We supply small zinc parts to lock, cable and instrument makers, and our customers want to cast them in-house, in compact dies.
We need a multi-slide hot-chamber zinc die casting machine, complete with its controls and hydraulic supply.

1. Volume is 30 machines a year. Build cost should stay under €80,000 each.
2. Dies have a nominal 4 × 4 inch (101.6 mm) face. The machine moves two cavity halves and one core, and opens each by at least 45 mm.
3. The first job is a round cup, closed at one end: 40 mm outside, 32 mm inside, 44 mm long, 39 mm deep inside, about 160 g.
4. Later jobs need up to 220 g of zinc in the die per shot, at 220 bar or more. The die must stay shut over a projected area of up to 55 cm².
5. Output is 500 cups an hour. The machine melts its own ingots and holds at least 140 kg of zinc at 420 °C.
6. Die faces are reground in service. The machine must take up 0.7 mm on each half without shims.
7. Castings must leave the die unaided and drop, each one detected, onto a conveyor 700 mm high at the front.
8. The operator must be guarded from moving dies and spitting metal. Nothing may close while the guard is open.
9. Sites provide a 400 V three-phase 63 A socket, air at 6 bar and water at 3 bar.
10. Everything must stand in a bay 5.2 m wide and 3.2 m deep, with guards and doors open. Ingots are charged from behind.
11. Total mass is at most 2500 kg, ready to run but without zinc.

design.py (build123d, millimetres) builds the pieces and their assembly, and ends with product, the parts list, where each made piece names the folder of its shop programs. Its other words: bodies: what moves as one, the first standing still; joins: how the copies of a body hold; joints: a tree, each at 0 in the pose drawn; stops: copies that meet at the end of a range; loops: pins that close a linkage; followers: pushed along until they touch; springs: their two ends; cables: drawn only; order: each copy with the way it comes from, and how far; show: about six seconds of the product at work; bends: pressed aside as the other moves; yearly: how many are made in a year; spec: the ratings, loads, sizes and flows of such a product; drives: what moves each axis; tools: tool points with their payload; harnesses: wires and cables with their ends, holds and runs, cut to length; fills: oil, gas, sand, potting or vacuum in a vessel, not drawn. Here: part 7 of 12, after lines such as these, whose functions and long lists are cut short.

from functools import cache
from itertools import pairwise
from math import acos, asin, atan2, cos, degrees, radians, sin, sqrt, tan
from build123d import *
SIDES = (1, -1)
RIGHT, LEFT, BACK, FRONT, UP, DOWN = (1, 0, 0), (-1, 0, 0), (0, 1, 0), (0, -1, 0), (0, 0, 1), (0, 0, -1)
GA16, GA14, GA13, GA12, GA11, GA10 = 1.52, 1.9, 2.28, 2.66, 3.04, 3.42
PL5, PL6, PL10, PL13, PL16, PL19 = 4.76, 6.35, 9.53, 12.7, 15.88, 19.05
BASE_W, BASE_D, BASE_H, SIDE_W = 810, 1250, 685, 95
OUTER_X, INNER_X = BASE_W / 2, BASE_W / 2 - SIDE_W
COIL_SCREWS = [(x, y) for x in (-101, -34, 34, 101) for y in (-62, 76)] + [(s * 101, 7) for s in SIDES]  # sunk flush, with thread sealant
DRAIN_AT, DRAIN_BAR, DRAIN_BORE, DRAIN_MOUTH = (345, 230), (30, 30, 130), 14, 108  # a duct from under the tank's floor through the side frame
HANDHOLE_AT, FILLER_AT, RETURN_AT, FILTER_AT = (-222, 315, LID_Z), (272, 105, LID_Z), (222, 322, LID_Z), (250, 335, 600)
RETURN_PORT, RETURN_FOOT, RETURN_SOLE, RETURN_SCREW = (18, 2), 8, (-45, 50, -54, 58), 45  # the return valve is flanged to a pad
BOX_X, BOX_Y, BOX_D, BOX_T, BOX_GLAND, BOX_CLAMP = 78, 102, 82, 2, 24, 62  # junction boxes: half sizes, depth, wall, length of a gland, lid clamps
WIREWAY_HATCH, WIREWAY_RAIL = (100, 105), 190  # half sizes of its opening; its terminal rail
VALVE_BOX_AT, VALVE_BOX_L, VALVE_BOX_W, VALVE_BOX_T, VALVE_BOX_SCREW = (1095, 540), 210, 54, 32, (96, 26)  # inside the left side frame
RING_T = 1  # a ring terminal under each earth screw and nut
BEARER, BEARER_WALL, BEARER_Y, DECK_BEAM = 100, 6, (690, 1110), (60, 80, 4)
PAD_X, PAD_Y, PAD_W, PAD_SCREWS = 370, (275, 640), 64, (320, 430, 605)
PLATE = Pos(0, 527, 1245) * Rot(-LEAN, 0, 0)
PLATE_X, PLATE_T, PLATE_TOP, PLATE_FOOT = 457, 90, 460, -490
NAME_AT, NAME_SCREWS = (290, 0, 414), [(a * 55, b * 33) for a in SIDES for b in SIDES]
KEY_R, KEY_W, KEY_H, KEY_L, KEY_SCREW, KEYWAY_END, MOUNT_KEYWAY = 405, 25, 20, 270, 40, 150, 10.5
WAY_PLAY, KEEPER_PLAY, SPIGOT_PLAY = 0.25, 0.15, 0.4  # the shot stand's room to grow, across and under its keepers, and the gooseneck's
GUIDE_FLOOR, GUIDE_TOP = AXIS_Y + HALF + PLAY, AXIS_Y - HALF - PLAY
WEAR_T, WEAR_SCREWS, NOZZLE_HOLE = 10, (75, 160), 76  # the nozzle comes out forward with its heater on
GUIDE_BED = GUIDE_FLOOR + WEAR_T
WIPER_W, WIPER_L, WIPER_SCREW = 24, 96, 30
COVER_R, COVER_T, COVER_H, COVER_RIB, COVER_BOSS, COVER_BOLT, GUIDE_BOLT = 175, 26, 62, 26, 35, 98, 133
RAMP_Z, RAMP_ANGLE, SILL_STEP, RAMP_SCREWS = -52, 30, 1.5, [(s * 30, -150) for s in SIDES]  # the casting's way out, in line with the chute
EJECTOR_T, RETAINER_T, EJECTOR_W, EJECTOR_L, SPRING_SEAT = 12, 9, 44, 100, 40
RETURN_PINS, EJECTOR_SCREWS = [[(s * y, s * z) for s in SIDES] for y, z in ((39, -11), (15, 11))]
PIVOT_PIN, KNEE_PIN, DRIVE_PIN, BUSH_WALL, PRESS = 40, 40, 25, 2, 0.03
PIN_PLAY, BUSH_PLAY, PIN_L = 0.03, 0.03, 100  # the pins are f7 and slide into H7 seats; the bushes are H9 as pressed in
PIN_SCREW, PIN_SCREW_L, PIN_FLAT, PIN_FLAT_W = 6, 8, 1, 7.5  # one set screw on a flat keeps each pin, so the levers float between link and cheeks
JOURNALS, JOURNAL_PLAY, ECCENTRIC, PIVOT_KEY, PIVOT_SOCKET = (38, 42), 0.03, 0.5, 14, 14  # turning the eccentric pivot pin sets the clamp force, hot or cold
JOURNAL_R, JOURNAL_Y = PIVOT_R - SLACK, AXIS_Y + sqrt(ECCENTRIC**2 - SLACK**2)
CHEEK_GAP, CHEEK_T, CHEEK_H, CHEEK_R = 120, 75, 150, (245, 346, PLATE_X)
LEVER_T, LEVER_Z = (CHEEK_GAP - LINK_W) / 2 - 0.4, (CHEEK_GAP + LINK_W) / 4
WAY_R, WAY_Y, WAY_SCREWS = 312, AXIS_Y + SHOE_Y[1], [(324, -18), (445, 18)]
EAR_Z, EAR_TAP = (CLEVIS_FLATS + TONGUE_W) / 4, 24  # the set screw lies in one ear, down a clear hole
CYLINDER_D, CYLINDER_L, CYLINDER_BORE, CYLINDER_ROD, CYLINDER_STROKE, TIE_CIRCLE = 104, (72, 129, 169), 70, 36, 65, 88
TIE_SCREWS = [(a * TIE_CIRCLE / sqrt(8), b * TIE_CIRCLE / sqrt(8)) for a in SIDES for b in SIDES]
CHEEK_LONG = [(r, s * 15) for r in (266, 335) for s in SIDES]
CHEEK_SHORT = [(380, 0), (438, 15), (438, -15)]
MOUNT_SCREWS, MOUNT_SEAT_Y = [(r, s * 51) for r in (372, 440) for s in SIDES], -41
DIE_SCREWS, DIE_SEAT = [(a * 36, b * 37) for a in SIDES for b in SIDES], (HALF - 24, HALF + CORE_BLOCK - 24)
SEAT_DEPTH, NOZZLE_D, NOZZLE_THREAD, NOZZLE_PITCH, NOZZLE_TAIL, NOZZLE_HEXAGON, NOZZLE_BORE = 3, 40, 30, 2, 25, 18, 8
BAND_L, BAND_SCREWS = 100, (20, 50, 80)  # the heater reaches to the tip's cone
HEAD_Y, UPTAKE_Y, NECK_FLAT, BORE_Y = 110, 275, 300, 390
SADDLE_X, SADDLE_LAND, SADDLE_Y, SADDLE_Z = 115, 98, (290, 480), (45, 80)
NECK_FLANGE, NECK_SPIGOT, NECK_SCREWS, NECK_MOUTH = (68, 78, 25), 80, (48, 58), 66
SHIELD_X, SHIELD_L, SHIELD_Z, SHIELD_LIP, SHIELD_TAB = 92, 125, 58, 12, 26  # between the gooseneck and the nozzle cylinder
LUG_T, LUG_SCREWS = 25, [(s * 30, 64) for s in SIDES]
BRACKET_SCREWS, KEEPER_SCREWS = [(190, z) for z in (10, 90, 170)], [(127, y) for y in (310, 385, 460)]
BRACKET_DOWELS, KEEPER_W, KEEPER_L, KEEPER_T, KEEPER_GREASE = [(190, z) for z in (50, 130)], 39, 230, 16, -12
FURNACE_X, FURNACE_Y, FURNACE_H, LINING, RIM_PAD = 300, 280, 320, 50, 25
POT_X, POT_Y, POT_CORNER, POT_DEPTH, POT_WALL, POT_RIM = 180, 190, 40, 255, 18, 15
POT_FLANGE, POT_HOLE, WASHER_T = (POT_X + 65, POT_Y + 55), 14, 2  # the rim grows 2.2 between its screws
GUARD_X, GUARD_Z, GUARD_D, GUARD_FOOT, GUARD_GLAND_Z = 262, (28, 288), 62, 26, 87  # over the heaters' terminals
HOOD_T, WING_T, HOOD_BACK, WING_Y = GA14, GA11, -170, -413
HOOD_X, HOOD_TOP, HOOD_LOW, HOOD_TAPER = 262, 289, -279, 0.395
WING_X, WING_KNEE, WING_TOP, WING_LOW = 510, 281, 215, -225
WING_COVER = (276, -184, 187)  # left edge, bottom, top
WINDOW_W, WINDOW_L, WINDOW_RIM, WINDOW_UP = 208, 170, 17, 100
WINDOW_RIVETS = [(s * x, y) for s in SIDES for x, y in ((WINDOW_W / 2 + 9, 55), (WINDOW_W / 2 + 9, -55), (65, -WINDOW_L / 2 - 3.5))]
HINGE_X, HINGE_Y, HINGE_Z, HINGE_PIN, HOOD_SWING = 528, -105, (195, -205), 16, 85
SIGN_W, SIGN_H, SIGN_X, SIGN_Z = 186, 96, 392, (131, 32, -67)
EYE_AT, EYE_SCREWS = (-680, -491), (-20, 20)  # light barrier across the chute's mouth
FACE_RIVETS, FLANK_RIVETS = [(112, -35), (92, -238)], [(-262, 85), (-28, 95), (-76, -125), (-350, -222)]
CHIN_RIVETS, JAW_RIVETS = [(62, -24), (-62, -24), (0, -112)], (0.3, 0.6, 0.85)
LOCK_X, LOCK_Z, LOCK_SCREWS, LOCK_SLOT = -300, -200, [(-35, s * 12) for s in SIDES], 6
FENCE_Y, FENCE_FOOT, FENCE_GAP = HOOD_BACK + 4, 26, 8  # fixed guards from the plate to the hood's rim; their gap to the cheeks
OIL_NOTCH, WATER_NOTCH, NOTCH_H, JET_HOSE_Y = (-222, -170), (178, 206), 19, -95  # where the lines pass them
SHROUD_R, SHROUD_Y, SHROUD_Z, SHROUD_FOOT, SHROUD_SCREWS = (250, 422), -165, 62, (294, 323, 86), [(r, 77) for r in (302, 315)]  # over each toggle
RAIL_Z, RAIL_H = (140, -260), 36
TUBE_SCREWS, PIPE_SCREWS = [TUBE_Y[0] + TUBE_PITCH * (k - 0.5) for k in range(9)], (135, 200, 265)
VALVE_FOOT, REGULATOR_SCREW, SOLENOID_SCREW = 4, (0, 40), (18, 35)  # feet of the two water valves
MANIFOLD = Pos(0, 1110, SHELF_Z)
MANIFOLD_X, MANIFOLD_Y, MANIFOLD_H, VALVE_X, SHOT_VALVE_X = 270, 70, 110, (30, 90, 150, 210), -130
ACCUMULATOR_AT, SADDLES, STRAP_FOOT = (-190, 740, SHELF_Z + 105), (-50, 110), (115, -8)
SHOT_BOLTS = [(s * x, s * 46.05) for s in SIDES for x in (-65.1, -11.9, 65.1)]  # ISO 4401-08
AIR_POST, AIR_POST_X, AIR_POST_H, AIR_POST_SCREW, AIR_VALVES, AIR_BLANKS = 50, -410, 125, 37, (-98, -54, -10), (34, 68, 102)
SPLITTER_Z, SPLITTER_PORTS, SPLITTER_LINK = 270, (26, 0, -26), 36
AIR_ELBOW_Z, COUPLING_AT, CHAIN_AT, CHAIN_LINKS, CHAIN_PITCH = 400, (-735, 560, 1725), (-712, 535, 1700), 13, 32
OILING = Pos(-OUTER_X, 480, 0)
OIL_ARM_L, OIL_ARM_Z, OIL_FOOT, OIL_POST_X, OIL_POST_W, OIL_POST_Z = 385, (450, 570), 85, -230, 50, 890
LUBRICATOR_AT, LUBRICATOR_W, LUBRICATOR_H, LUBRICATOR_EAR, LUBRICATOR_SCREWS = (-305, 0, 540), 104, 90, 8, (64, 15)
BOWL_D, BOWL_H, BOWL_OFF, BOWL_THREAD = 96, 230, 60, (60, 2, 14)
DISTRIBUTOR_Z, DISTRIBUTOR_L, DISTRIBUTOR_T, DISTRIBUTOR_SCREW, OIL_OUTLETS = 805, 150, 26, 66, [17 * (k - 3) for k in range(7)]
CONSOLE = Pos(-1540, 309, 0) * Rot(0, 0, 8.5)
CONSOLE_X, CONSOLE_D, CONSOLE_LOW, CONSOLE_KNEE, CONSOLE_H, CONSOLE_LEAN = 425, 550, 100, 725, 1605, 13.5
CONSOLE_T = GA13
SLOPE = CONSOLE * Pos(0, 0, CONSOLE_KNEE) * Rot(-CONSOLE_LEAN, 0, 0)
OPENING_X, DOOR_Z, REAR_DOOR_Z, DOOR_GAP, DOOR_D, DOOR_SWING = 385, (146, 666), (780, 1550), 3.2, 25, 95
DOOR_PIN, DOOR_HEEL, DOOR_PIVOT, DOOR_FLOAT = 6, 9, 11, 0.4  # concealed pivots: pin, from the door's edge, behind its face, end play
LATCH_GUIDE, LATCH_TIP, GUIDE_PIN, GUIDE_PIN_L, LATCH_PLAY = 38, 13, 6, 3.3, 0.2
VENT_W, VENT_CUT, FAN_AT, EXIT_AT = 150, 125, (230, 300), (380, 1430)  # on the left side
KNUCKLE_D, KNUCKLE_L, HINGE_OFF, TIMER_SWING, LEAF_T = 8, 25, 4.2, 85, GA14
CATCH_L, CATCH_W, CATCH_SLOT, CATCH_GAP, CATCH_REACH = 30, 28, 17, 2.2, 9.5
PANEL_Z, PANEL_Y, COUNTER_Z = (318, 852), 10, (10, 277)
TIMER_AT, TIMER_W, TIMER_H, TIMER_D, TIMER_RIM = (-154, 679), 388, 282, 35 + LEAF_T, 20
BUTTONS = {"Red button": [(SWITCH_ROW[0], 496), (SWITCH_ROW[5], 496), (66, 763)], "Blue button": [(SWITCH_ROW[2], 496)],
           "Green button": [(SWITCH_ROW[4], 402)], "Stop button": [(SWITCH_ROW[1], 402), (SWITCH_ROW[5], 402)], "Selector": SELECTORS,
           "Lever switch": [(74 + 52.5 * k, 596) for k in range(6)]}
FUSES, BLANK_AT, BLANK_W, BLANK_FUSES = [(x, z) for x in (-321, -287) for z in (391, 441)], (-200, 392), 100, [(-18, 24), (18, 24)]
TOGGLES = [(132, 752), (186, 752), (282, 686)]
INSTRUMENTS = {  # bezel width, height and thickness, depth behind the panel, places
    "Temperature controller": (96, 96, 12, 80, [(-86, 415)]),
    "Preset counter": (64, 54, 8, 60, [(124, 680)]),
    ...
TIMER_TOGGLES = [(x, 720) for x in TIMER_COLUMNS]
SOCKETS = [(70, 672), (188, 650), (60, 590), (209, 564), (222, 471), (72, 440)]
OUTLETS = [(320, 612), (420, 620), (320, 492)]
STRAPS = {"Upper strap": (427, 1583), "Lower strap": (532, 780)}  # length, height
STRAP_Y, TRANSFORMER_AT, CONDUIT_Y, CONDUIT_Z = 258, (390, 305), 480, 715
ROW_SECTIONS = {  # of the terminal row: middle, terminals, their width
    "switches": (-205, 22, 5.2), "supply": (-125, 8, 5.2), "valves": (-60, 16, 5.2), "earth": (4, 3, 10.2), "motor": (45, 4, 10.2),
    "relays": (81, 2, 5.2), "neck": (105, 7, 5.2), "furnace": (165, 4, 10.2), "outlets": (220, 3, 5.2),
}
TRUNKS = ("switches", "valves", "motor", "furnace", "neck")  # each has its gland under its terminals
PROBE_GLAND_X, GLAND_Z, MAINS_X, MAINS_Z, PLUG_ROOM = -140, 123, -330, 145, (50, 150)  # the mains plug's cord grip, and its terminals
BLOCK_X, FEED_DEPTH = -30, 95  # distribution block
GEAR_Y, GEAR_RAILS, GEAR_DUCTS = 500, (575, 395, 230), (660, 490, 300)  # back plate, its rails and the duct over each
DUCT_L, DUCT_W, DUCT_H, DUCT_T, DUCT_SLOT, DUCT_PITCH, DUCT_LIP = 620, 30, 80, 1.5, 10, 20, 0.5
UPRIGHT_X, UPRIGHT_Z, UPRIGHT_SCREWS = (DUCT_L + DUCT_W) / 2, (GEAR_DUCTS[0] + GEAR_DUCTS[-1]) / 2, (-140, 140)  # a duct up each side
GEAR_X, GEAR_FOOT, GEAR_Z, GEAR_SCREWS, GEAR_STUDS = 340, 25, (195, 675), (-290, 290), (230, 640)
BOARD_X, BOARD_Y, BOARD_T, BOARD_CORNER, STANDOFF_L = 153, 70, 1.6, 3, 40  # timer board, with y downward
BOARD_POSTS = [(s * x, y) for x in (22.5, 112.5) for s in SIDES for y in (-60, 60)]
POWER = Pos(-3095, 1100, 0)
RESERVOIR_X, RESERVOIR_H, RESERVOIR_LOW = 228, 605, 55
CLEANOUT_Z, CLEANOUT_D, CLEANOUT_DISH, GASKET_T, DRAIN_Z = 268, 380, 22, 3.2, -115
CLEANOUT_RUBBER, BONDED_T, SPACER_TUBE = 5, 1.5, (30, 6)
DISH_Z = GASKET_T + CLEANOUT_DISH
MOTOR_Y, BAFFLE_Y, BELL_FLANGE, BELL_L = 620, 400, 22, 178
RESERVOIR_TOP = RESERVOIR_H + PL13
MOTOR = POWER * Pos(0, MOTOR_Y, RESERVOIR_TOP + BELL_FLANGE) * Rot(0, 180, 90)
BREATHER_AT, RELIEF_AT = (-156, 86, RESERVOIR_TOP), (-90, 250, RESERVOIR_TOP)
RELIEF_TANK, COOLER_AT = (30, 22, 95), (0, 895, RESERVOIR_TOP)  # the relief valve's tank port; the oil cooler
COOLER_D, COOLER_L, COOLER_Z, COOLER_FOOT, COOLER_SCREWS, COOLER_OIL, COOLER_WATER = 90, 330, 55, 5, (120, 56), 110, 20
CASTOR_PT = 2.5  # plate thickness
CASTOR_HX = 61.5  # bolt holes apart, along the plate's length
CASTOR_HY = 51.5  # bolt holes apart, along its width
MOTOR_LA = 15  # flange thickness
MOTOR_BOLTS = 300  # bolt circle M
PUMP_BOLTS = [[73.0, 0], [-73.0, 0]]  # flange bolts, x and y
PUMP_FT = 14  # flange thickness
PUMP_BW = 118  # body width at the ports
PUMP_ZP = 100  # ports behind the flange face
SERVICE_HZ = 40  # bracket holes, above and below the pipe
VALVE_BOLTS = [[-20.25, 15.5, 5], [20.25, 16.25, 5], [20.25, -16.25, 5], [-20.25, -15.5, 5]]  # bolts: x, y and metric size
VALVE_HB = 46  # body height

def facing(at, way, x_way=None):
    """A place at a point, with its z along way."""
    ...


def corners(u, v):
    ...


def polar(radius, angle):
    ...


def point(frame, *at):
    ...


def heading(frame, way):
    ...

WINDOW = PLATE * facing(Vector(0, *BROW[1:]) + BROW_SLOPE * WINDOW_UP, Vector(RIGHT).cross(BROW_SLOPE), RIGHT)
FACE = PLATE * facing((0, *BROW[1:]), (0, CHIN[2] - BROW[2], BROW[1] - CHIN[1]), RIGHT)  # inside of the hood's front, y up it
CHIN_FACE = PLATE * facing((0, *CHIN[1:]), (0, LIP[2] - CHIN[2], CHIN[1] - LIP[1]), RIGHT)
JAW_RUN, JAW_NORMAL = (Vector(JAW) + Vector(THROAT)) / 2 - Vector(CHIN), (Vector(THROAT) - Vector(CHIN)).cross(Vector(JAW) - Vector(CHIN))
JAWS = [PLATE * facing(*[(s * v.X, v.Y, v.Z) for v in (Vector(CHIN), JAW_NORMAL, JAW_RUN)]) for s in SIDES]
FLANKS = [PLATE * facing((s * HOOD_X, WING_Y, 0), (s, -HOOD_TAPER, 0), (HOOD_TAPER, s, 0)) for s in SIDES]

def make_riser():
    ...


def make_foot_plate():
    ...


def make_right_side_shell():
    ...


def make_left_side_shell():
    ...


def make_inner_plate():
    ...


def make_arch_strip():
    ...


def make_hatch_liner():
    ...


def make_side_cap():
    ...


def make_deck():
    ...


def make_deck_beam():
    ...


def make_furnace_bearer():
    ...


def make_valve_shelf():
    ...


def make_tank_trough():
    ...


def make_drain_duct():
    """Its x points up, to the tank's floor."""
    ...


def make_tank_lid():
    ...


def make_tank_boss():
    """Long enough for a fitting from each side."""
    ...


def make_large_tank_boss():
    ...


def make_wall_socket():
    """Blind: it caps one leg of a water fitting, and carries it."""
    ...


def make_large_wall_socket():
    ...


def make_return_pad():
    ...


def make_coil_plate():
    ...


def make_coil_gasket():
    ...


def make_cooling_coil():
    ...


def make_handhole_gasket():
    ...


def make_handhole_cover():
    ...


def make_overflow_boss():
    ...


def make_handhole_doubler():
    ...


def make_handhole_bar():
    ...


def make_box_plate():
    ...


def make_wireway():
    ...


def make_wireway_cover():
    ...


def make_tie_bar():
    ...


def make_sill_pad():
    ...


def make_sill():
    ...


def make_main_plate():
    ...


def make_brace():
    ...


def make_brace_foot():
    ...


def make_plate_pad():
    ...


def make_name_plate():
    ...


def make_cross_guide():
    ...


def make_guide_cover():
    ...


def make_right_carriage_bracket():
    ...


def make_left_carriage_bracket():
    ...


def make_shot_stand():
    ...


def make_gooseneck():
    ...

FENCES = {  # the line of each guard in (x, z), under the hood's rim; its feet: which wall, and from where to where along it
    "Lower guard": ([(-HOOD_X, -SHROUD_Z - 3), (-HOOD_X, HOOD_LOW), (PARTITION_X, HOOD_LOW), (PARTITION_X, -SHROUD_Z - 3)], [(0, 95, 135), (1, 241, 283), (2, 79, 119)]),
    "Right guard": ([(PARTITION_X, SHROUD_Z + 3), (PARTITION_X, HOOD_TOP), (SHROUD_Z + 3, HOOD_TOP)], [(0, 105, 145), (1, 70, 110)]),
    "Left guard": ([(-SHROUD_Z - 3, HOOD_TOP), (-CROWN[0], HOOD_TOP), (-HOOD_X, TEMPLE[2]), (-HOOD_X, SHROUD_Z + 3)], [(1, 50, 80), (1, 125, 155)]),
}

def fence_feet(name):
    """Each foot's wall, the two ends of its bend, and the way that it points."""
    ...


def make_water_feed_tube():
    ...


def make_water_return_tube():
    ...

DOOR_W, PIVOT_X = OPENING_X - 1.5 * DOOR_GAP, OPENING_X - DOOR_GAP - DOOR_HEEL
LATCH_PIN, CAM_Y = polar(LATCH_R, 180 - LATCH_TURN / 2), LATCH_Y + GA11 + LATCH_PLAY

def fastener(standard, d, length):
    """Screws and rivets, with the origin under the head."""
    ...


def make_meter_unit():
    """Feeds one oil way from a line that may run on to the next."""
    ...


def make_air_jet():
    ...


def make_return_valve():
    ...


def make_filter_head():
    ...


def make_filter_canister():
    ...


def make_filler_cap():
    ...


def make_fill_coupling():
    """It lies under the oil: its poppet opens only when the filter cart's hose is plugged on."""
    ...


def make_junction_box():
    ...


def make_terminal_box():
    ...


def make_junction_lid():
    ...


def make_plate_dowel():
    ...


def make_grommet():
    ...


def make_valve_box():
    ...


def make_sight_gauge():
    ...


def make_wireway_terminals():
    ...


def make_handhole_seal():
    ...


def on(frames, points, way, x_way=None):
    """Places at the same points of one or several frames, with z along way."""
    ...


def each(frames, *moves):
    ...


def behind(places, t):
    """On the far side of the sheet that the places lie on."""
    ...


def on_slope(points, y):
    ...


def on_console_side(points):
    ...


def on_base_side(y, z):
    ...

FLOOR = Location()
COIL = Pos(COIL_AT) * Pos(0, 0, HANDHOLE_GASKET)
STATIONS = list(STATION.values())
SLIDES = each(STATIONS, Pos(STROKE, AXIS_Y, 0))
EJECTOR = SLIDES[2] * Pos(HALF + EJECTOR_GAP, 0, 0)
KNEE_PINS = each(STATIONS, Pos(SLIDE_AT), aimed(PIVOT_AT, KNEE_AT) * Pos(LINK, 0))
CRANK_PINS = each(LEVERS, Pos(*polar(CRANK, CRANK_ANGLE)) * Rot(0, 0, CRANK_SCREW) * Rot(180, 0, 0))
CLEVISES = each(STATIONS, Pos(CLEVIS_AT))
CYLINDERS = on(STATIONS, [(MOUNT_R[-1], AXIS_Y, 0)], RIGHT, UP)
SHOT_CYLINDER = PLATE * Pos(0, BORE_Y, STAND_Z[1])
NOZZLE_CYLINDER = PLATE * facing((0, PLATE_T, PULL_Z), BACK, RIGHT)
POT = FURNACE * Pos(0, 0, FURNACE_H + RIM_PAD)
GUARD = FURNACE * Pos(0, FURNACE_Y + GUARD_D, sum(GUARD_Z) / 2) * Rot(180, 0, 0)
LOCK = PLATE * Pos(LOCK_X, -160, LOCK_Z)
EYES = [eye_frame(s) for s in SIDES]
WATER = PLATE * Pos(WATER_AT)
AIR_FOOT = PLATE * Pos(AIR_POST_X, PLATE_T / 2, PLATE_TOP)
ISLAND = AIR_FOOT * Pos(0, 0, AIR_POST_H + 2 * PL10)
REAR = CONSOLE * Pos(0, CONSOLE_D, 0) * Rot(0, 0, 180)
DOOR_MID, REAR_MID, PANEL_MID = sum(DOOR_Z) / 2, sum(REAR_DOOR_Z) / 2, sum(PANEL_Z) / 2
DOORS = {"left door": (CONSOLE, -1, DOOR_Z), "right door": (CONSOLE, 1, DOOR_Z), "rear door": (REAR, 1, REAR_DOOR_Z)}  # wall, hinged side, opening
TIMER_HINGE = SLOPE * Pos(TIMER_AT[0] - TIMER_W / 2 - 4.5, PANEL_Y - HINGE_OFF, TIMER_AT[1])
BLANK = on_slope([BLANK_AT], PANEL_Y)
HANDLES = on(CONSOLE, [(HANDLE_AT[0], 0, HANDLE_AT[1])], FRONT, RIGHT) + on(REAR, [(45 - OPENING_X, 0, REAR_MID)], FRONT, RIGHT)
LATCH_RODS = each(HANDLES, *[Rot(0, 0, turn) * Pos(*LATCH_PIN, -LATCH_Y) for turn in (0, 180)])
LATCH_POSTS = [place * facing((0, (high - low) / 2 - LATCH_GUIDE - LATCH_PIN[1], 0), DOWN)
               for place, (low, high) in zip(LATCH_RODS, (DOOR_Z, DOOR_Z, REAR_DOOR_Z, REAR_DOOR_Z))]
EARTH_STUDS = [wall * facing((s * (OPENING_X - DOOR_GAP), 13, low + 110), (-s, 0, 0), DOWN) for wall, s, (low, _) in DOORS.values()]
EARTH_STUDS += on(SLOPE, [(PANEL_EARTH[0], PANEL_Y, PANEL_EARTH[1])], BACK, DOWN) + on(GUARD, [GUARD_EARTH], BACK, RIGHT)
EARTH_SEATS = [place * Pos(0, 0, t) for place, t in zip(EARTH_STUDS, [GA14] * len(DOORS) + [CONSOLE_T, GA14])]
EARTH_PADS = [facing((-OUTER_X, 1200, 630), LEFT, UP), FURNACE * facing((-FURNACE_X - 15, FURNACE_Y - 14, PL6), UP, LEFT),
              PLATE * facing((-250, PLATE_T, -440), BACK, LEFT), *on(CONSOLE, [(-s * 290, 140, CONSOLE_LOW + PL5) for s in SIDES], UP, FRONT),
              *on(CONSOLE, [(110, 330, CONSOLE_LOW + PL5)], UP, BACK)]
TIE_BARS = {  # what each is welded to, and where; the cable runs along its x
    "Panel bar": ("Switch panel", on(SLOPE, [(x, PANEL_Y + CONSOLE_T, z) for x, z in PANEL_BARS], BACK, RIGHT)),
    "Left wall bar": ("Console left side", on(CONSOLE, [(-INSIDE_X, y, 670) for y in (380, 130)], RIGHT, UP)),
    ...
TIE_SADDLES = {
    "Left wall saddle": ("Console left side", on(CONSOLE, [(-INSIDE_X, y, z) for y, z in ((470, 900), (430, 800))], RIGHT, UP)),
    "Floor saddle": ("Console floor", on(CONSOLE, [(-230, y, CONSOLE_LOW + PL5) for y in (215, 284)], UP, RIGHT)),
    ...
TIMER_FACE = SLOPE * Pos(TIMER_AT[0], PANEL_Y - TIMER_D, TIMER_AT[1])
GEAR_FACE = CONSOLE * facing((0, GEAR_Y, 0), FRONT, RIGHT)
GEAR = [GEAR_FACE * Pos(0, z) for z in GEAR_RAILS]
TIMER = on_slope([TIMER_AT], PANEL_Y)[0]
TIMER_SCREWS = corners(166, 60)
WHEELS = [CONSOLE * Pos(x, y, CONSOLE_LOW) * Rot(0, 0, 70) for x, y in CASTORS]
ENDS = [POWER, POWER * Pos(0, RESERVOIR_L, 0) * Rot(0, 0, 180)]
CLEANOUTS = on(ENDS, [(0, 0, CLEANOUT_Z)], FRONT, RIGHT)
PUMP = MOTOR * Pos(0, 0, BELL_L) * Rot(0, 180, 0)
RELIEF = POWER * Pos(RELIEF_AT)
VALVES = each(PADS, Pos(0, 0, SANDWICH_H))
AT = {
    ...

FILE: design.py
    "Drain plug": on_base_side(*DRAIN_AT) + each(CLEANOUTS, Pos(0, DRAIN_Z, DISH_Z + GA11)),
    "Service unit": [Pos(OUTER_X, 1150, 585) * Rot(0, 0, 90)],
    "Air post": [AIR_FOOT * Pos(0, 0, PL10)],
    "Air post plate": [AIR_FOOT, ISLAND * Pos(0, 0, -PL10)],
    "Air valve island": [ISLAND],
    "Air valve coil": [ISLAND * Pos(x, -85, 60) for x in AIR_VALVES],
    "Air switch": on(AIR_FOOT, [(-25, 0, 45)], LEFT, UP),
    "Post nipple": on(AIR_FOOT, [(0, AIR_POST / 2, 45)], BACK),
    "Air elbow": on(PLATE, [(-PLATE_X, PLATE_T / 2, AIR_ELBOW_Z)], LEFT, UP),
    "Sensor box": on(PLATE, [(-PLATE_X, PLATE_T / 2, SPLITTER_Z)], LEFT, UP),
    "Quick coupling": [facing(COUPLING_AT, (-0.5, 0, -0.87))],
    "Hose chain": [Pos(CHAIN_AT)],
    "Lubricator bracket": [OILING],
    "Lubricator": on(OILING, [LUBRICATOR_AT], FRONT, RIGHT),
    "Lubricator bowl": [OILING * Pos(LUBRICATOR_AT) * Pos(0, -BOWL_OFF, LUBRICATOR_H / 2)],
    "Oil distributor": on(OILING, [(OIL_POST_X, 0, DISTRIBUTOR_Z)], FRONT, RIGHT),
    # console
    "Console front": [CONSOLE],
    "Console right side": [CONSOLE * Pos(CONSOLE_X - CONSOLE_T / 2, 0, 0)],
    "Console left side": [CONSOLE * Pos(CONSOLE_T / 2 - CONSOLE_X, 0, 0)],
    "Console back": [CONSOLE * Pos(0, CONSOLE_D, 0)],
    "Console floor": [CONSOLE * Pos(0, 0, CONSOLE_LOW)],
    **{name: WHEELS for name in ("Castor plate", "Castor fork", "Castor wheel", "Castor pedal")},
    "Left door": [CONSOLE * Pos(-(DOOR_W + DOOR_GAP) / 2, 0, DOOR_MID - DOOR_FLOAT / 2)],
    "Right door": [CONSOLE * Pos((DOOR_W + DOOR_GAP) / 2, 0, DOOR_MID - DOOR_FLOAT / 2)],
    "Rear door": [REAR * Pos(0, 0, REAR_MID - DOOR_FLOAT / 2)],
    "Door jamb": [wall * Pos(0, 0, z) * Rot(0, 180 * k, 0) for wall, opening in ((CONSOLE, DOOR_Z), (REAR, REAR_DOOR_Z)) for k, z in enumerate(opening)],
    "Door washer": [wall * Pos(s * PIVOT_X, DOOR_PIVOT, z) for wall, s, (low, high) in DOORS.values() for z in (low, high - DOOR_GAP - DOOR_FLOAT)],
    "Door pin": [wall * Pos(s * PIVOT_X, DOOR_PIVOT, z) for wall, s, (low, high) in DOORS.values() for z in (low + DOOR_GAP + GA14, high + CONSOLE_T)],
    **{name: [TIMER_HINGE * Pos(0, 0, s * 90) for s in SIDES] for name in ("Hinge leaf", "Hinge wing")},
    "Handle boss": HANDLES,
    "Handle lever": HANDLES,
    "Latch tongue": each(HANDLES, Pos(0, 0, -CAM_Y)),
    "Front latch rod": LATCH_RODS[:2],
    "Rear latch rod": LATCH_RODS[2:],
    "Latch post": LATCH_POSTS,
    "Latch washer": each(LATCH_POSTS, Pos(0, 0, GUIDE_PIN_L)),
    "Earth stud": EARTH_STUDS,
    "Front stile": [CONSOLE * Pos(0, 0, DOOR_MID) * Rot(0, turn, 0) for turn in (0, 180)],
    "Rear stile": [REAR * Pos(0, 0, REAR_MID) * Rot(0, turn, 0) for turn in (0, 180)],
    **{name: [CONSOLE * Pos(0, 0, DOOR_MID)] for name in ("Door lip", "Front seal", "Meeting seal")},
    "Rear seal": [REAR * Pos(0, 0, REAR_MID)],
    "Side ledge": [SLOPE * Pos(-s * OPENING_X, 0, PANEL_MID) * Rot(0, 90 - 90 * s, 0) for s in SIDES],
    "Long ledge": [SLOPE * Pos(0, 0, z) * Rot(0, -90 * s, 0) for s, z in zip(SIDES, PANEL_Z)],
    "Switch panel": [SLOPE * Pos(0, PANEL_Y, 0)],
    "Counter panel": [SLOPE],
    "Timer plate": [TIMER],
    **{name: on(TIMER, [(x, y, z) for x, y in BOARD_POSTS], DOWN) for name, z in (("Board stud", CONSOLE_T), ("Board standoff", 0))},
    "Timer board": behind([TIMER], STANDOFF_L),
    "Timer pane": [TIMER_FACE],
    "Timer rail": [TIMER_FACE * Rot(0, turn, 0) * Pos(0, 0, -TIMER_H / 2) for turn in (0, 180)],
    "Timer stile": [TIMER_FACE * Rot(0, turn, 0) * Pos(0, 0, -TIMER_W / 2) for turn in (90, 270)],
    "Timer catch": [TIMER_FACE * Pos(TIMER_W / 2, TIMER_D - CATCH_GAP, 0)],
    **{name: [TIMER * Pos(TIMER_W / 2 + CATCH_SLOT, 0, 0)] for name in ("Catch bush", "Catch wing")},
    **{name: on_slope(points, PANEL_Y) for name, points in BUTTONS.items()},
    "Contact block": behind(on_slope([at for points in BUTTONS.values() for at in points], PANEL_Y), CONSOLE_T),
    "Fuse plate": BLANK,
    "Fuse holder": on_slope(FUSES, PANEL_Y) + on(BLANK, [(x, y, CONSOLE_T) for x, y in BLANK_FUSES], UP),
    "Toggle switch": on_slope(TOGGLES, PANEL_Y) + on_slope(TIMER_TOGGLES, PANEL_Y - CONSOLE_T),
    **{name: on_slope(INSTRUMENTS[name][4], y) for y, names in ((PANEL_Y, ("Temperature controller", "Preset counter")),
                                                                (-CONSOLE_T, ("Shot counter", "Hour meter")),
                                                                (PANEL_Y - CONSOLE_T, ("Timer display", "Thumbwheel", "Wide thumbwheel"))) for name in names},
    "Isolator handle": on(CONSOLE, [(-CONSOLE_X, 380, 1100)], LEFT, FRONT),
    "Socket": on_console_side(SOCKETS),
    "Outlet": on_console_side(OUTLETS),
    "Outlet plate": on_console_side(OUTLETS),
    "Multipole plug": on_console_side([(62, 175)]),
    "Transformer": on_console_side([TRANSFORMER_AT]),
    "Conduit body": on_console_side([(CONDUIT_Y, CONDUIT_Z)]),
    "Console gland": on(CONSOLE, [(x, CONSOLE_D, GLAND_Z) for x in [ROW_SECTIONS[name][0] for name in TRUNKS] + [PROBE_GLAND_X]], BACK, LEFT),
    "Mains gland": on(CONSOLE, [(MAINS_X, CONSOLE_D, MAINS_Z)], BACK, LEFT),
    "Gear stud": on(CONSOLE, [(s * (GEAR_X + 14), CONSOLE_D, z) for s in SIDES for z in GEAR_STUDS], FRONT),
    **{name: on(CONSOLE, [(-CONSOLE_X, *at)], LEFT, FRONT) for name, at in (("Filter fan", FAN_AT), ("Exit filter", EXIT_AT))},
    **{name: [CONSOLE * Pos(CONSOLE_X, STRAP_Y, z)] for name, (_, z) in STRAPS.items()},
    "Mains plug": [facing((-2400, 790, 55), RIGHT)],
    "Gear plate": [CONSOLE * Pos(0, GEAR_Y, 0)],
    "DIN rail": GEAR,
    "Wire duct": [GEAR_FACE * Pos(0, z) for z in GEAR_DUCTS],
    "Upright duct": [GEAR_FACE * Pos(s * UPRIGHT_X, UPRIGHT_Z) * Rot(0, 0, 90) for s in SIDES],
    "Controller": [GEAR[0] * Pos(-190, 0)],
    "Safety relay": [GEAR[0] * Pos(-88, 0)],
    "Distribution block": [GEAR[0] * Pos(BLOCK_X, 0)],
    "Motor breaker": [GEAR[0] * Pos(40, 0)],
    "Breaker": [GEAR[0] * Pos(100, 0)],
    "Control breaker": [GEAR[0] * Pos(170 + 40 * k, 0) for k in range(3)],
    "Power supply": [GEAR[1] * Pos(-220, 0)],
    "Contactor": [GEAR[1] * Pos(x, 0) for x in (46, 166, 106)],
    "Heater relay": [GEAR[1] * Pos(x, 0) for x in (226, 266)],
    "Terminal row": GEAR[2:],
    # power unit
    "Reservoir end": ENDS,
    "Reservoir trough": [POWER],
    "Reservoir wall": [POWER * Pos(RESERVOIR_X - 6, 0, 0)],
    "Cleanout seal": each(CLEANOUTS, Pos(0, 0, DISH_Z + GA11)),
    "Reservoir baffle": [POWER * Pos(0, BAFFLE_Y, 0)],
    "Reservoir lid": [POWER * Pos(0, 0, RESERVOIR_TOP)],
    "Cleanout spacer": CLEANOUTS,
    "Cleanout gasket": CLEANOUTS,
    "Cleanout cover": each(CLEANOUTS, Pos(0, 0, GASKET_T)),
    "Drain boss": each(CLEANOUTS, Pos(0, DRAIN_Z, DISH_Z)),
    "Cleanout bar": each(CLEANOUTS, Pos(0, 0, -PL5)),
    "Level gauge": [POWER * facing((6 - RESERVOIR_X, 35, 505), LEFT, FRONT)],
    "Breather": [POWER * Pos(BREATHER_AT)],
    "Relief valve": [RELIEF],
    "Oil cooler": [POWER * Pos(COOLER_AT)],
    "Pressure gauge": [RELIEF * Pos(-20, 0, 95)],
    **{name: [MOTOR] for name in ("Motor housing", "Motor shaft", "Bell housing", "Pump coupling")},
    "Pump housing": [PUMP],
    "Pump shaft": [PUMP],
    "Pump elbow": [facing(point(PUMP, 0, PUMP_BW / 2, -PUMP_ZP), heading(PUMP, BACK), FRONT)],
    "Suction strainer": on(PUMP, [(0, -PUMP_BW / 2, -PUMP_ZP)], FRONT, DOWN),
}
AT["Cylinder elbow"][1] *= Rot(0, 0, -90)  # the right cylinder's lower hose hangs down
AT["Cylinder elbow"][4:] = each(AT["Cylinder elbow"][4:], Rot(0, 0, 180))  # the left cylinder's hoses leave toward the front
AT["Duct cover"] = (each(AT["Wire duct"], *[Pos(s * DUCT_L / 4, 0, DUCT_H) for s in SIDES])
                    + each(AT["Upright duct"], Pos(GEAR_DUCTS[-1] - UPRIGHT_Z + DUCT_L / 4 - DUCT_W / 2, 0, DUCT_H)))
AT["Guard grommet"] = [PLATE * facing((b + c) / 2 + (0, JET_HOSE_Y, 0), -inward) for (*_, b, _), (_, c, _, inward) in pairwise(fence_feet("Left guard"))]
AT["Bulb boss"], AT["Filler boss"], AT["Port boss"] = AT["Regulator bulb"], AT["Filler cap"] + AT["Fill coupling"], AT["Large nipple"][7:10:2]
AT["Large tank boss"], AT["Lid coupling"] = AT["Outlet elbow"] + AT["Return check"], AT["Relief valve"]
AT["Wall socket"], AT["Large wall socket"] = AT["Feed elbow"] + AT["Return elbow"], AT["Inlet tee"] + AT["Outlet tee"]
AT["Way nipple"] = on(AT["Keeper"], [(KEEPER_GREASE, 38, KEEPER_T)], UP)
AT["Isolator"] = behind(AT["Isolator handle"], CONSOLE_T)
AT["Small nut"] = behind(AT["Fuse holder"] + AT["Toggle switch"] + AT["Catch bush"], CONSOLE_T)
AT["Mains nut"] = behind(AT["Mains gland"], CONSOLE_T)
AT["Stud nut"] = each(EARTH_SEATS, Pos(0, 0, RING_T)) + each(AT["Gear stud"], Pos(0, 0, 2 * CONSOLE_T))
AT["Console nut"] = behind(HANDLES, GA14) + behind([at for name in ("Socket", "Outlet", "Multipole plug", "Conduit body", "Console gland") for at in AT[name]],
                                                   CONSOLE_T)
AT["Guard nut"] = behind(AT["Guard gland"], GA14)
AT["Wireway nut"] = behind(AT["Wireway gland"], GA13)


def raised(points, z):
    return [(x, y, z) for x, y in points]


CAP, HEX, BUTTON, SUNK, GRUB, RIVET = "ISO4762", "ISO4017", "ISO7380", "ISO10642", "ISO4026", "RIVET"
# Screws, nuts and rod threads on the slides, the pump set and the latches are set with thread-locking compound, the hot end's with anti-seize paste
SCREWS = {  # standard, diameter, length, seats
    "Coil screw": (SUNK, 5, 12, on(COIL, raised(COIL_SCREWS, PL5), UP)),
    "Sill pad screw": (CAP, 12, 30, on(AT["Sill pad"], [(0, y, 6) for y in PAD_SCREWS], UP)),
    "Sill screw": (CAP, 16, 50, on(PLATE, [(s * x, PLATE_T / 2, PLATE_FOOT - 25) for x in (90, 270) for s in SIDES], DOWN)),
    "Brace foot screw": (CAP, 12, 30, on(AT["Brace foot"], [(0, y, PL13) for y in (60, 87)], UP)),
    "Plate pad screw": (CAP, 12, 30, on(AT["Plate pad"], raised(corners(43, 70), PL13), UP)),
    "Handhole bolt": (HEX, 10, 25, on(AT["Handhole seal"], [(0, 0, BONDED_T)], UP)),
    **{f"{box} screw": (BUTTON, 5, 8, on(AT[box], raised(corners(BOX_X - 20, BOX_Y - 20), BOX_T), UP)) for box in ("Junction box", "Terminal box")},
    "Wireway screw": (BUTTON, 5, 10, on(AT["Wireway cover"], raised(corners(*[half + 10 for half in WIREWAY_HATCH]), GA13), UP)),
    "Wireway rail screw": (BUTTON, 5, 10, on(AT["Wireway terminals"], [(s * (WIREWAY_RAIL / 2 - 10), 0, 1) for s in SIDES], UP)),
    "Earth screw": (CAP, 6, 12, each(EARTH_PADS, Pos(0, 0, RING_T))),
    "Valve box screw": (CAP, 4, 35, on(AT["Valve box"], [(s * VALVE_BOX_SCREW[0], 0, VALVE_BOX_SCREW[1]) for s in SIDES], UP)),
    "Service unit screw": (CAP, 8, 10, on(AT["Service unit"], [(0, -4, s * SERVICE_HZ) for s in SIDES], FRONT)),
    "Name plate screw": (BUTTON, 4, 10, on(AT["Name plate"], raised(NAME_SCREWS, GA16), UP)),
    "Guide screw": (CAP, 16, 50, on(PLATE, [(x, GUIDE_FLOOR, z) for x, z in corners(GUIDE_BOLT, GUIDE_BOLT)], FRONT)),
    "Cover bolt": (HEX, 16, 60, on(PLATE, [(x, GUIDE_TOP - COVER_BOSS, z) for x, z in corners(COVER_BOLT, COVER_BOLT)], FRONT)),
    "Wear plate screw": (CAP, 6, 12, on(AT["Wear plate"], [(r, GUIDE_BED - 3, 0) for r in WEAR_SCREWS], FRONT)),
    "Wiper screw": (BUTTON, 5, 10, on(AT["Slide wiper"], [(s * WIPER_SCREW, 0, GA16) for s in SIDES], UP)),
    "Ejector screw": (BUTTON, 5, 10, on(EJECTOR, [(RETAINER_T + 4, y, z) for y, z in EJECTOR_SCREWS], RIGHT)),
    "Die screw": (CAP, 8, 40, [at for slide, k in zip(SLIDES, (0, 1, 0)) for at in on(slide, [(DIE_SEAT[k], y, z) for y, z in DIE_SCREWS], LEFT)]),
    "Key screw": (CAP, 8, 25, on(AT["Cheek key"], [(0, 9 - KEY_H / 2, s * KEY_SCREW) for s in SIDES], FRONT)),
    "Cheek long screw": (CAP, 12, 150, on(AT["Cheek"], [(r, -130, z) for r, z in CHEEK_LONG], FRONT)),
    "Cheek short screw": (CAP, 12, 40, on(AT["Cheek"], [(r, -22, z) for r, z in CHEEK_SHORT], FRONT)),
    "Set screw": (GRUB, 10, 20, on(AT["Cheek"], [(JOURNAL_R, JOURNAL_Y - (JOURNALS[1] - JOURNAL_PLAY) / 2 - 20, 0)], FRONT)),
    "Ramp screw": (CAP, 8, 55, on(PLATE, [(x, GUIDE_BED - 41, z) for x, z in RAMP_SCREWS], FRONT)),
    "Fence screw": (BUTTON, 5, 10, on(PLATE, [(a + b) / 2 + way * (FENCE_FOOT - 10) for name in FENCES for _, a, b, way in fence_feet(name)], FRONT)),
    "Shroud screw": (BUTTON, 5, 10, on(STATIONS, [(r, -CHEEK_H - GA16, s * z) for r, z in SHROUD_SCREWS for s in SIDES], FRONT)),
    "Shield screw": (BUTTON, 5, 10, on(PLATE, [(s * (SHIELD_X - SHIELD_TAB / 2), PLATE_T + GA16, SHIELD_Z + 15) for s in SIDES], BACK)),
    "Mount screw": (CAP, 8, 55, on(STATIONS, [(r, MOUNT_SEAT_Y, z) for r, z in MOUNT_SCREWS], FRONT)),
    "Way screw": (CAP, 8, 25, on(STATIONS, [(r, WAY_Y + 11, z) for r, z in WAY_SCREWS], FRONT)),

    "Pin screw": (GRUB, PIN_SCREW, PIN_SCREW_L, [pin * facing(((d - PIN_PLAY) / 2 - PIN_FLAT + PIN_SCREW_L, 0, z), RIGHT)
                                                 for pins in zip(KNEE_PINS[::2], CLEVISES, KNEE_PINS[1::2], CRANK_PINS)
                                                 for pin, d, z in zip(pins, (KNEE_PIN, DRIVE_PIN) * 2, (LEVER_Z, EAR_Z, LEVER_Z, LEVER_Z))]),
    "Tie screw": (CAP, 10, 190, on(CYLINDERS, raised(TIE_SCREWS, CYLINDER_L[2]), UP)),
    "Bracket screw": (CAP, 16, 50, on(PLATE, [(s * x, PLATE_T + 25, z) for s in SIDES for x, z in BRACKET_SCREWS], BACK)),
    "Keeper screw": (CAP, 10, 35, on(PLATE, [(s * x, y, SADDLE_Z[1] + KEEPER_PLAY + 16) for s in SIDES for x, y in KEEPER_SCREWS], UP)),
    "Gooseneck screw": (CAP, 12, 60, on(PLATE * Pos(0, BORE_Y), raised(corners(*NECK_SCREWS), SADDLE_Z[1]), UP)),
    "Lug screw": (CAP, 12, 40, on(AT["Pull lug"], [(x, -LUG_T, z) for x, z in LUG_SCREWS], FRONT)),
    "Heater clamp screw": (CAP, 6, 12, on(AT["Heater clamp"], [(0, 0, GA11)], UP)),
    "Shot cylinder screw": (CAP, 12, 40, on(SHOT_CYLINDER, raised(corners(71, 42), 20), UP)),
    "Nozzle cylinder screw": (CAP, 10, 35, on(NOZZLE_CYLINDER, raised(corners(52.5, 26), 16), UP)),
    "Heater screw": (BUTTON, 5, 10, on(AT["Nozzle heater"], [(4, NOZZLE_D / 2 + 9, z) for z in BAND_SCREWS], RIGHT)),
    "Furnace screw": (CAP, 8, 16, on(FLOOR, [(s * (FURNACE_X + 15), y, BASE_H + BEARER + PL6) for y in BEARER_Y for s in SIDES], UP)),
    "Guard screw": (BUTTON, 5, 8, on(GUARD, [(x, GUARD_D - GA14, z) for x, z in corners(GUARD_X + GUARD_FOOT / 2, 114)], FRONT)),
    "Pot screw": (HEX, 10, 50, on(AT["Pot washer"], [(0, 0, WASHER_T)], UP)),
    "Pot cover screw": (CAP, 8, 16, on(POT, [(s * 150, POT_Y + 32, POT_RIM + PL5) for s in SIDES], UP)),
    "Hinge screw": (CAP, 10, 40, on(PLATE, [(PLATE_X + 25, PLATE_T / 2 + y, high + z) for high in HINGE_Z for y, z in corners(20, 16)], RIGHT)),
    "Liner rivet": (RIVET, 6, 3.42, on(FACE, [(s * x, y, HOOD_T) for x, y in FACE_RIVETS for s in SIDES], UP)
                    + [flank * Pos(s * x, y, HOOD_T) for s, flank in zip(SIDES, FLANKS) for x, y in FLANK_RIVETS]
                    + on(CHIN_FACE, raised(CHIN_RIVETS, HOOD_T), UP) + on(JAWS, [(part * JAW_RUN.length, 0, HOOD_T) for part in JAW_RIVETS], UP)),
    "Window screw": (BUTTON, 4, 10, on(WINDOW, raised(corners(WINDOW_W / 2 - 6, WINDOW_L / 2 - 25), 0), DOWN)),
    "Window rivet": (RIVET, 3, 4.18, on(WINDOW, raised(WINDOW_RIVETS, HOOD_T + GA13), UP)),
    "Wing screw": (BUTTON, 5, 8, on(PLATE, [(x, WING_Y - GA16, z) for x in (WING_COVER[0] + 11, WING_X - 13)
                                             for z in (WING_COVER[1] + 14, WING_COVER[2] - 14)], FRONT)),
    "Sign rivet": (RIVET, 3, 4.18, on(AT["Sign plate"], raised(corners(SIGN_W / 2 - 6, SIGN_H / 2 - 6), GA12), UP)),
    "Tongue rivet": (RIVET, 4, 4.9, on(LOCK, [(-HOOD_X - LOCK_X, y, 0) for y in (-65, -48)], RIGHT)),
    "Eye screw": (BUTTON, 5, 10, [eye * facing((0, y, 0), (-s, 0, 0)) for s, eye in zip(SIDES, EYES) for y in EYE_SCREWS]),
    "Lock post screw": (CAP, 8, 16, on(AT["Lock post"], [(x, -PL6, z) for x, z in LOCK_SCREWS], FRONT)),
    "Interlock screw": (CAP, 4, 35, on(LOCK, [(15.5, y, 0) for y in (35, 80)], RIGHT)),
    "Manifold screw": (CAP, 12, 30, on(MANIFOLD, raised(corners(MANIFOLD_X - 25, 54), -PL6), DOWN)),
    "Valve screw": (CAP, 5, 90, on(VALVES, [(x, y, 0.75 * VALVE_HB) for x, y, _ in VALVE_BOLTS], UP)),
    "Shot valve screw": (CAP, 12, 60, on(AT["Shot valve"], raised(SHOT_BOLTS, 42), UP)),
    "Return valve screw": (CAP, 8, 16, on(Pos(RETURN_AT) * Pos(RETURN_PORT), [(0, s * RETURN_SCREW, PL13 + RETURN_FOOT) for s in SIDES], UP)),
    "Water valve screw": (CAP, 8, 10, [AT[valve][0] * Pos(x, s * y, VALVE_FOOT)
                                       for valve, (x, y) in (("Water regulator", REGULATOR_SCREW), ("Water solenoid", SOLENOID_SCREW)) for s in SIDES]),
    "Strap screw": (CAP, 8, 16, on(AT["Accumulator strap"], [(0, s * 102, STRAP_FOOT[1] + GA14) for s in SIDES], UP)),
    "Rail screw": (CAP, 10, 40, [PLATE * facing((s * (PLATE_X + PL13), y, z), (s, 0, 0)) for s in SIDES for z in RAIL_Z for y in (30, 68)]),
    "Tube clamp screw": (CAP, 8, 40, on(PLATE, [(PLATE_X + PL13, y, z) for z in RAIL_Z for y in TUBE_SCREWS], RIGHT)),
    "Pipe clamp screw": (CAP, 8, 55, on(PLATE, [(-PLATE_X - PL13, y, z) for z in RAIL_Z for y in PIPE_SCREWS], LEFT)),
    "Water block screw": (CAP, 8, 55, on(WATER, [(0, -36, s * 24) for s in SIDES], FRONT)),
    "Air post screw": (CAP, 8, 25, on(AIR_FOOT, [(s * AIR_POST_SCREW, 0, PL10) for s in SIDES], UP)),
    "Island screw": (CAP, 8, 25, on(ISLAND, [(s * AIR_POST_SCREW, 0, -PL10) for s in SIDES], DOWN)),
    "Sensor box screw": (CAP, 4, 35, on(AT["Sensor box"], [(s * 45, 0, 26) for s in SIDES], UP)),
    "Lubricator bracket screw": (CAP, 8, 16, on(OILING, [(-PL10, 52 + y, sum(OIL_ARM_Z) / 2 + z) for y, z in corners(17, 42)], LEFT)),
    "Lubricator screw": (CAP, 8, 16, on(AT["Lubricator"], raised(corners(*LUBRICATOR_SCREWS), LUBRICATOR_EAR), UP)),
    "Distributor screw": (CAP, 4, 35, on(AT["Oil distributor"], [(0, s * DISTRIBUTOR_SCREW, DISTRIBUTOR_T) for s in SIDES], UP)),
    "Castor screw": (CAP, 8, 10, on(WHEELS, raised(corners(CASTOR_HX / 2, CASTOR_HY / 2), -CASTOR_PT), DOWN)),
    "Switch panel screw": (BUTTON, 5, 8, on_slope([(x, z) for z in (PANEL_Z[0] + 12, PANEL_Z[1] - 12) for x in (-368, -123, 123, 368)], PANEL_Y)),
    "Fuse plate screw": (BUTTON, 4, 10, on(BLANK, raised(corners(BLANK_W / 2 - 6, BLANK_W / 2 - 6), CONSOLE_T), UP)),
    "Counter panel screw": (BUTTON, 5, 8, on_slope([(s * (OPENING_X - 13), z) for s in SIDES for z in (COUNTER_Z[0] + 25, COUNTER_Z[1] - 25)], -CONSOLE_T)),
    "Timer plate screw": (BUTTON, 4, 10, on(TIMER, raised(TIMER_SCREWS, CONSOLE_T), UP)),
    "Board screw": (BUTTON, 4, 10, on(AT["Timer board"], raised(BOARD_POSTS, BOARD_T), UP)),
    "Tongue screw": (BUTTON, 5, 10, on(AT["Latch tongue"], [(0, 0, -GA11)], DOWN)),
    "Latch rivet": (RIVET, 4, 6.4, on(LATCH_RODS, [(0, 0, -2 * GA11 - LATCH_PLAY)], DOWN)),
    "Latch screw": (BUTTON, 4, 10, on(AT["Latch washer"], [(0, 0, 0.8)], UP)),
    "Leaf rivet": (RIVET, 3, 4.18, on(AT["Hinge leaf"], [(-8.5, HINGE_OFF - LEAF_T, z) for z in (-6, -19)], FRONT)),
    "Transformer screw": (BUTTON, 5, 10, on(AT["Transformer"], raised(corners(50, 116), 3), UP)),
    "Gear screw": (BUTTON, 5, 10, on(GEAR + AT["Wire duct"], [(x, 0, 1) for x in GEAR_SCREWS], UP)
                   + on(AT["Upright duct"], [(x, 0, 1) for x in UPRIGHT_SCREWS], UP)),
    "Cleanout bolt": (HEX, 16, 60, on(AT["Cleanout seal"], [(0, 0, BONDED_T)], UP)),
    "Bell housing screw": (CAP, 12, 40, on(MOTOR, [polar(193, angle) for angle in (30, 150, 210, 330)], DOWN)),
    "Motor bolt": (HEX, 16, 35, on(MOTOR, [(*polar(MOTOR_BOLTS / 2, 45 + 90 * k), -MOTOR_LA) for k in range(4)], DOWN)),
    "Cooler screw": (CAP, 8, 16, on(AT["Oil cooler"], raised(corners(*COOLER_SCREWS), COOLER_FOOT), UP)),
    "Pump screw": (CAP, 12, 30, on(PUMP, raised(PUMP_BOLTS, -PUMP_FT), DOWN)),
}
AT.update({name: places for name, (*_, places) in SCREWS.items()})
AT["Cover nut"] = behind(AT["Wing screw"], GA16 + WING_T)
AT["Ledge nut"] = behind(AT["Switch panel screw"], 2 * CONSOLE_T)
AT["Front nut"] = behind(AT["Counter panel screw"], 2 * CONSOLE_T)
AT["Side nut"] = behind(AT["Transformer screw"], 3 + CONSOLE_T)
USES = {  # standard parts that serve in several places
    "Clinch nut": ("Cover nut", "Ledge nut", "Front nut", "Side nut"),
    "Clinch stud": ("Gear stud", "Earth stud"),
    "Sheet screw": ("Wireway screw", "Wireway rail screw", "Gear screw", "Fence screw", "Shroud screw", "Shield screw", "Wiper screw", "Eye screw",
                    "Tongue screw", "Transformer screw", "Ejector screw", "Heater screw"),
    "Small sheet screw": ("Window screw", "Latch screw", "Board screw", "Fuse plate screw", "Timer plate screw", "Name plate screw"),
    "Panel screw": ("Switch panel screw", "Counter panel screw", "Wing screw", "Junction box screw", "Terminal box screw", "Guard screw"),
    "Switch screw": ("Interlock screw", "Sensor box screw", "Distributor screw", "Valve box screw"),
    "Small cap screw": ("Wear plate screw", "Heater clamp screw", "Earth screw"),
    "Short post screw": ("Lock post screw", "Lubricator bracket screw", "Lubricator screw", "Strap screw", "Cooler screw", "Return valve screw",
                         "Pot cover screw", "Furnace screw"),
    "Plate screw": ("Guide screw", "Bracket screw", "Sill screw"),
    "Pad screw": ("Plate pad screw", "Pump screw", "Sill pad screw", "Brace foot screw", "Manifold screw"),
    "Carriage screw": ("Keeper screw", "Nozzle cylinder screw"),
    "Flange screw": ("Cheek short screw", "Shot cylinder screw", "Lug screw", "Bell housing screw"),
    "Long flange screw": ("Gooseneck screw", "Shot valve screw"),
    "Edge screw": ("Hinge screw", "Rail screw"),
    "Block screw": ("Pipe clamp screw", "Water block screw", "Mount screw", "Ramp screw"),
    "Clamp screw": ("Die screw", "Tube clamp screw"),
    "Large bolt": ("Cover bolt", "Cleanout bolt"),
    "Plate dowel": ("Guide dowel", "Bracket dowel", "Stop dowel", "Coupling pin", "Sleeve pin"),
    "Meter unit": ("Cover oiler", "Way oiler", "Link oiler", "Pivot oiler"),
    "Post screw": ("Air post screw", "Island screw", "Key screw", "Way screw"),
    "Hood rivet": ("Tongue rivet",),
    "Small rivet": ("Leaf rivet", "Window rivet", "Sign rivet"),
    "Castor bolt": ("Castor screw", "Service unit screw", "Water valve screw"),
    "Drilling plug": ("Manifold plug", "Water plug", "Air plug", "Die plug"),
    "Tank boss": ("Bulb boss", "Filler boss", "Port boss", "Lid coupling"),
    "Small nipple": ("Drain nipple", "Post nipple", "Guide nipple"),
    "Grommet": ("Wireway grommet", "Guard grommet"),
    "Large elbow": ("Shot elbow", "Pump elbow", "Overflow elbow"),
    "Cable gland": ("Console gland", "Guard gland", "Wireway gland"),
    "Panel nut": ("Console nut", "Guard nut", "Wireway nut"),
    "Tie bar": tuple(TIE_BARS),
    "Tie saddle": tuple(TIE_SADDLES),
    "Water tee": ("Inlet tee", "Outlet tee"),
    "Small elbow": ("Carriage elbow", "Coil elbow"),
    "Vessel elbow": ("Outlet elbow", "Accumulator elbow"),
    "Small seal": ("Air seal", "Die seal"),
    "Drive bush": ("Crank bush", "Clevis bush"),
    "Furnace thermocouple": ("Bath thermocouple", "Limit thermocouple"),
}
AT.update({name: [place for use in uses for place in AT[use]] for name, uses in USES.items()})
SCREWS.update({name: (*SCREWS[uses[0]][:3], AT[name]) for name, uses in USES.items() if uses[0] in SCREWS})


def copies(name, shape=None):
    shape = fastener(*SCREWS[name][:3]) if shape is None else shape
    return [place * shape for place in AT[name]]


if __name__ == "__main__":
    assembly = Compound(children=[
        *copies("Riser", make_riser()),  # Riser
        *copies("Foot plate", make_foot_plate()),  # Foot plate
        *copies("Right side shell", make_right_side_shell()),  # Right side shell
        *copies("Left side shell", make_left_side_shell()),  # Left side shell
        *copies("Tank trough", make_tank_trough()),  # Tank trough
        *copies("Tank lid", make_tank_lid()),  # Tank lid
        *copies("Tank boss", make_tank_boss()),  # Tank boss
        *copies("Large tank boss", make_large_tank_boss()),  # Large tank boss
        *copies("Wall socket", make_wall_socket()),  # Wall socket
        *copies("Large wall socket", make_large_wall_socket()),  # Large wall socket
        *copies("Return pad", make_return_pad()),  # Return pad
        *copies("Sill", make_sill()),  # Sill
        *copies("Water feed tube", make_water_feed_tube()),  # Water feed tube
        *copies("Water return tube", make_water_return_tube()),  # Water return tube
        *copies("Inner plate", make_inner_plate()),  # Inner plate
        *copies("Arch strip", make_arch_strip()),  # Arch strip
        *copies("Hatch liner", make_hatch_liner()),  # Hatch liner
        *copies("Side cap", make_side_cap()),  # Side cap
        *copies("Deck", make_deck()),  # Deck
        *copies("Deck beam", make_deck_beam()),  # Deck beam
        *copies("Furnace bearer", make_furnace_bearer()),  # Furnace bearer
        *copies("Valve shelf", make_valve_shelf()),  # Valve shelf
        *copies("Drain duct", make_drain_duct()),  # Drain duct
        *copies("Coil gasket", make_coil_gasket()),  # Coil gasket
        *copies("Coil plate", make_coil_plate()),  # Coil plate
        *copies("Cooling coil", make_cooling_coil()),  # Cooling coil
        *copies("Handhole cover", make_handhole_cover()),  # Handhole cover
        *copies("Handhole doubler", make_handhole_doubler()),  # Handhole doubler
        *copies("Handhole seal", make_handhole_seal()),  # Handhole seal
        *copies("Handhole bar", make_handhole_bar()),  # Handhole bar
        *copies("Overflow boss", make_overflow_boss()),  # Overflow boss
        *copies("Handhole gasket", make_handhole_gasket()),  # Handhole gasket
        *copies("Filler cap", make_filler_cap()),  # Filler cap
        *copies("Fill coupling", make_fill_coupling()),  # Fill coupling
        *copies("Return valve", make_return_valve()),  # Return valve
        *copies("Filter head", make_filter_head()),  # Filter head
        *copies("Filter canister", make_filter_canister()),  # Filter canister
        *copies("Sight gauge", make_sight_gauge()),  # Sight gauge
        *copies("Box plate", make_box_plate()),  # Box plate
        *copies("Junction box", make_junction_box()),  # Junction box
        *copies("Terminal box", make_terminal_box()),  # Terminal box
        *copies("Junction lid", make_junction_lid()),  # Junction lid
        *copies("Wireway", make_wireway()),  # Wireway
        *copies("Wireway cover", make_wireway_cover()),  # Wireway cover
        *copies("Tie bar", make_tie_bar()),  # Tie bar
        *copies("Wireway terminals", make_wireway_terminals()),  # Wireway terminals
        *copies("Grommet", make_grommet()),  # Grommet
        *copies("Valve box", make_valve_box()),  # Valve box
        *copies("Sill pad", make_sill_pad()),  # Sill pad
        *copies("Brace", make_brace()),  # Brace
        *copies("Brace foot", make_brace_foot()),  # Brace foot
        *copies("Plate pad", make_plate_pad()),  # Plate pad
        *copies("Name plate", make_name_plate()),  # Name plate
        *copies("Main plate", make_main_plate()),  # Main plate
        *copies("Cross guide", make_cross_guide()),  # Cross guide
        *copies("Right carriage bracket", make_right_carriage_bracket()),  # Right carriage bracket
        *copies("Left carriage bracket", make_left_carriage_bracket()),  # Left carriage bracket
        *copies("Shot stand", make_shot_stand()),  # Shot stand
        *copies("Gooseneck", make_gooseneck()),  # Gooseneck
        *copies("Guide cover", make_guide_cover()),  # Guide cover
        *copies("Plate dowel", make_plate_dowel()),  # Plate dowel
        *copies("Meter unit", make_meter_unit()),  # Meter unit
        *copies("Air jet", make_air_jet()),  # Air jet
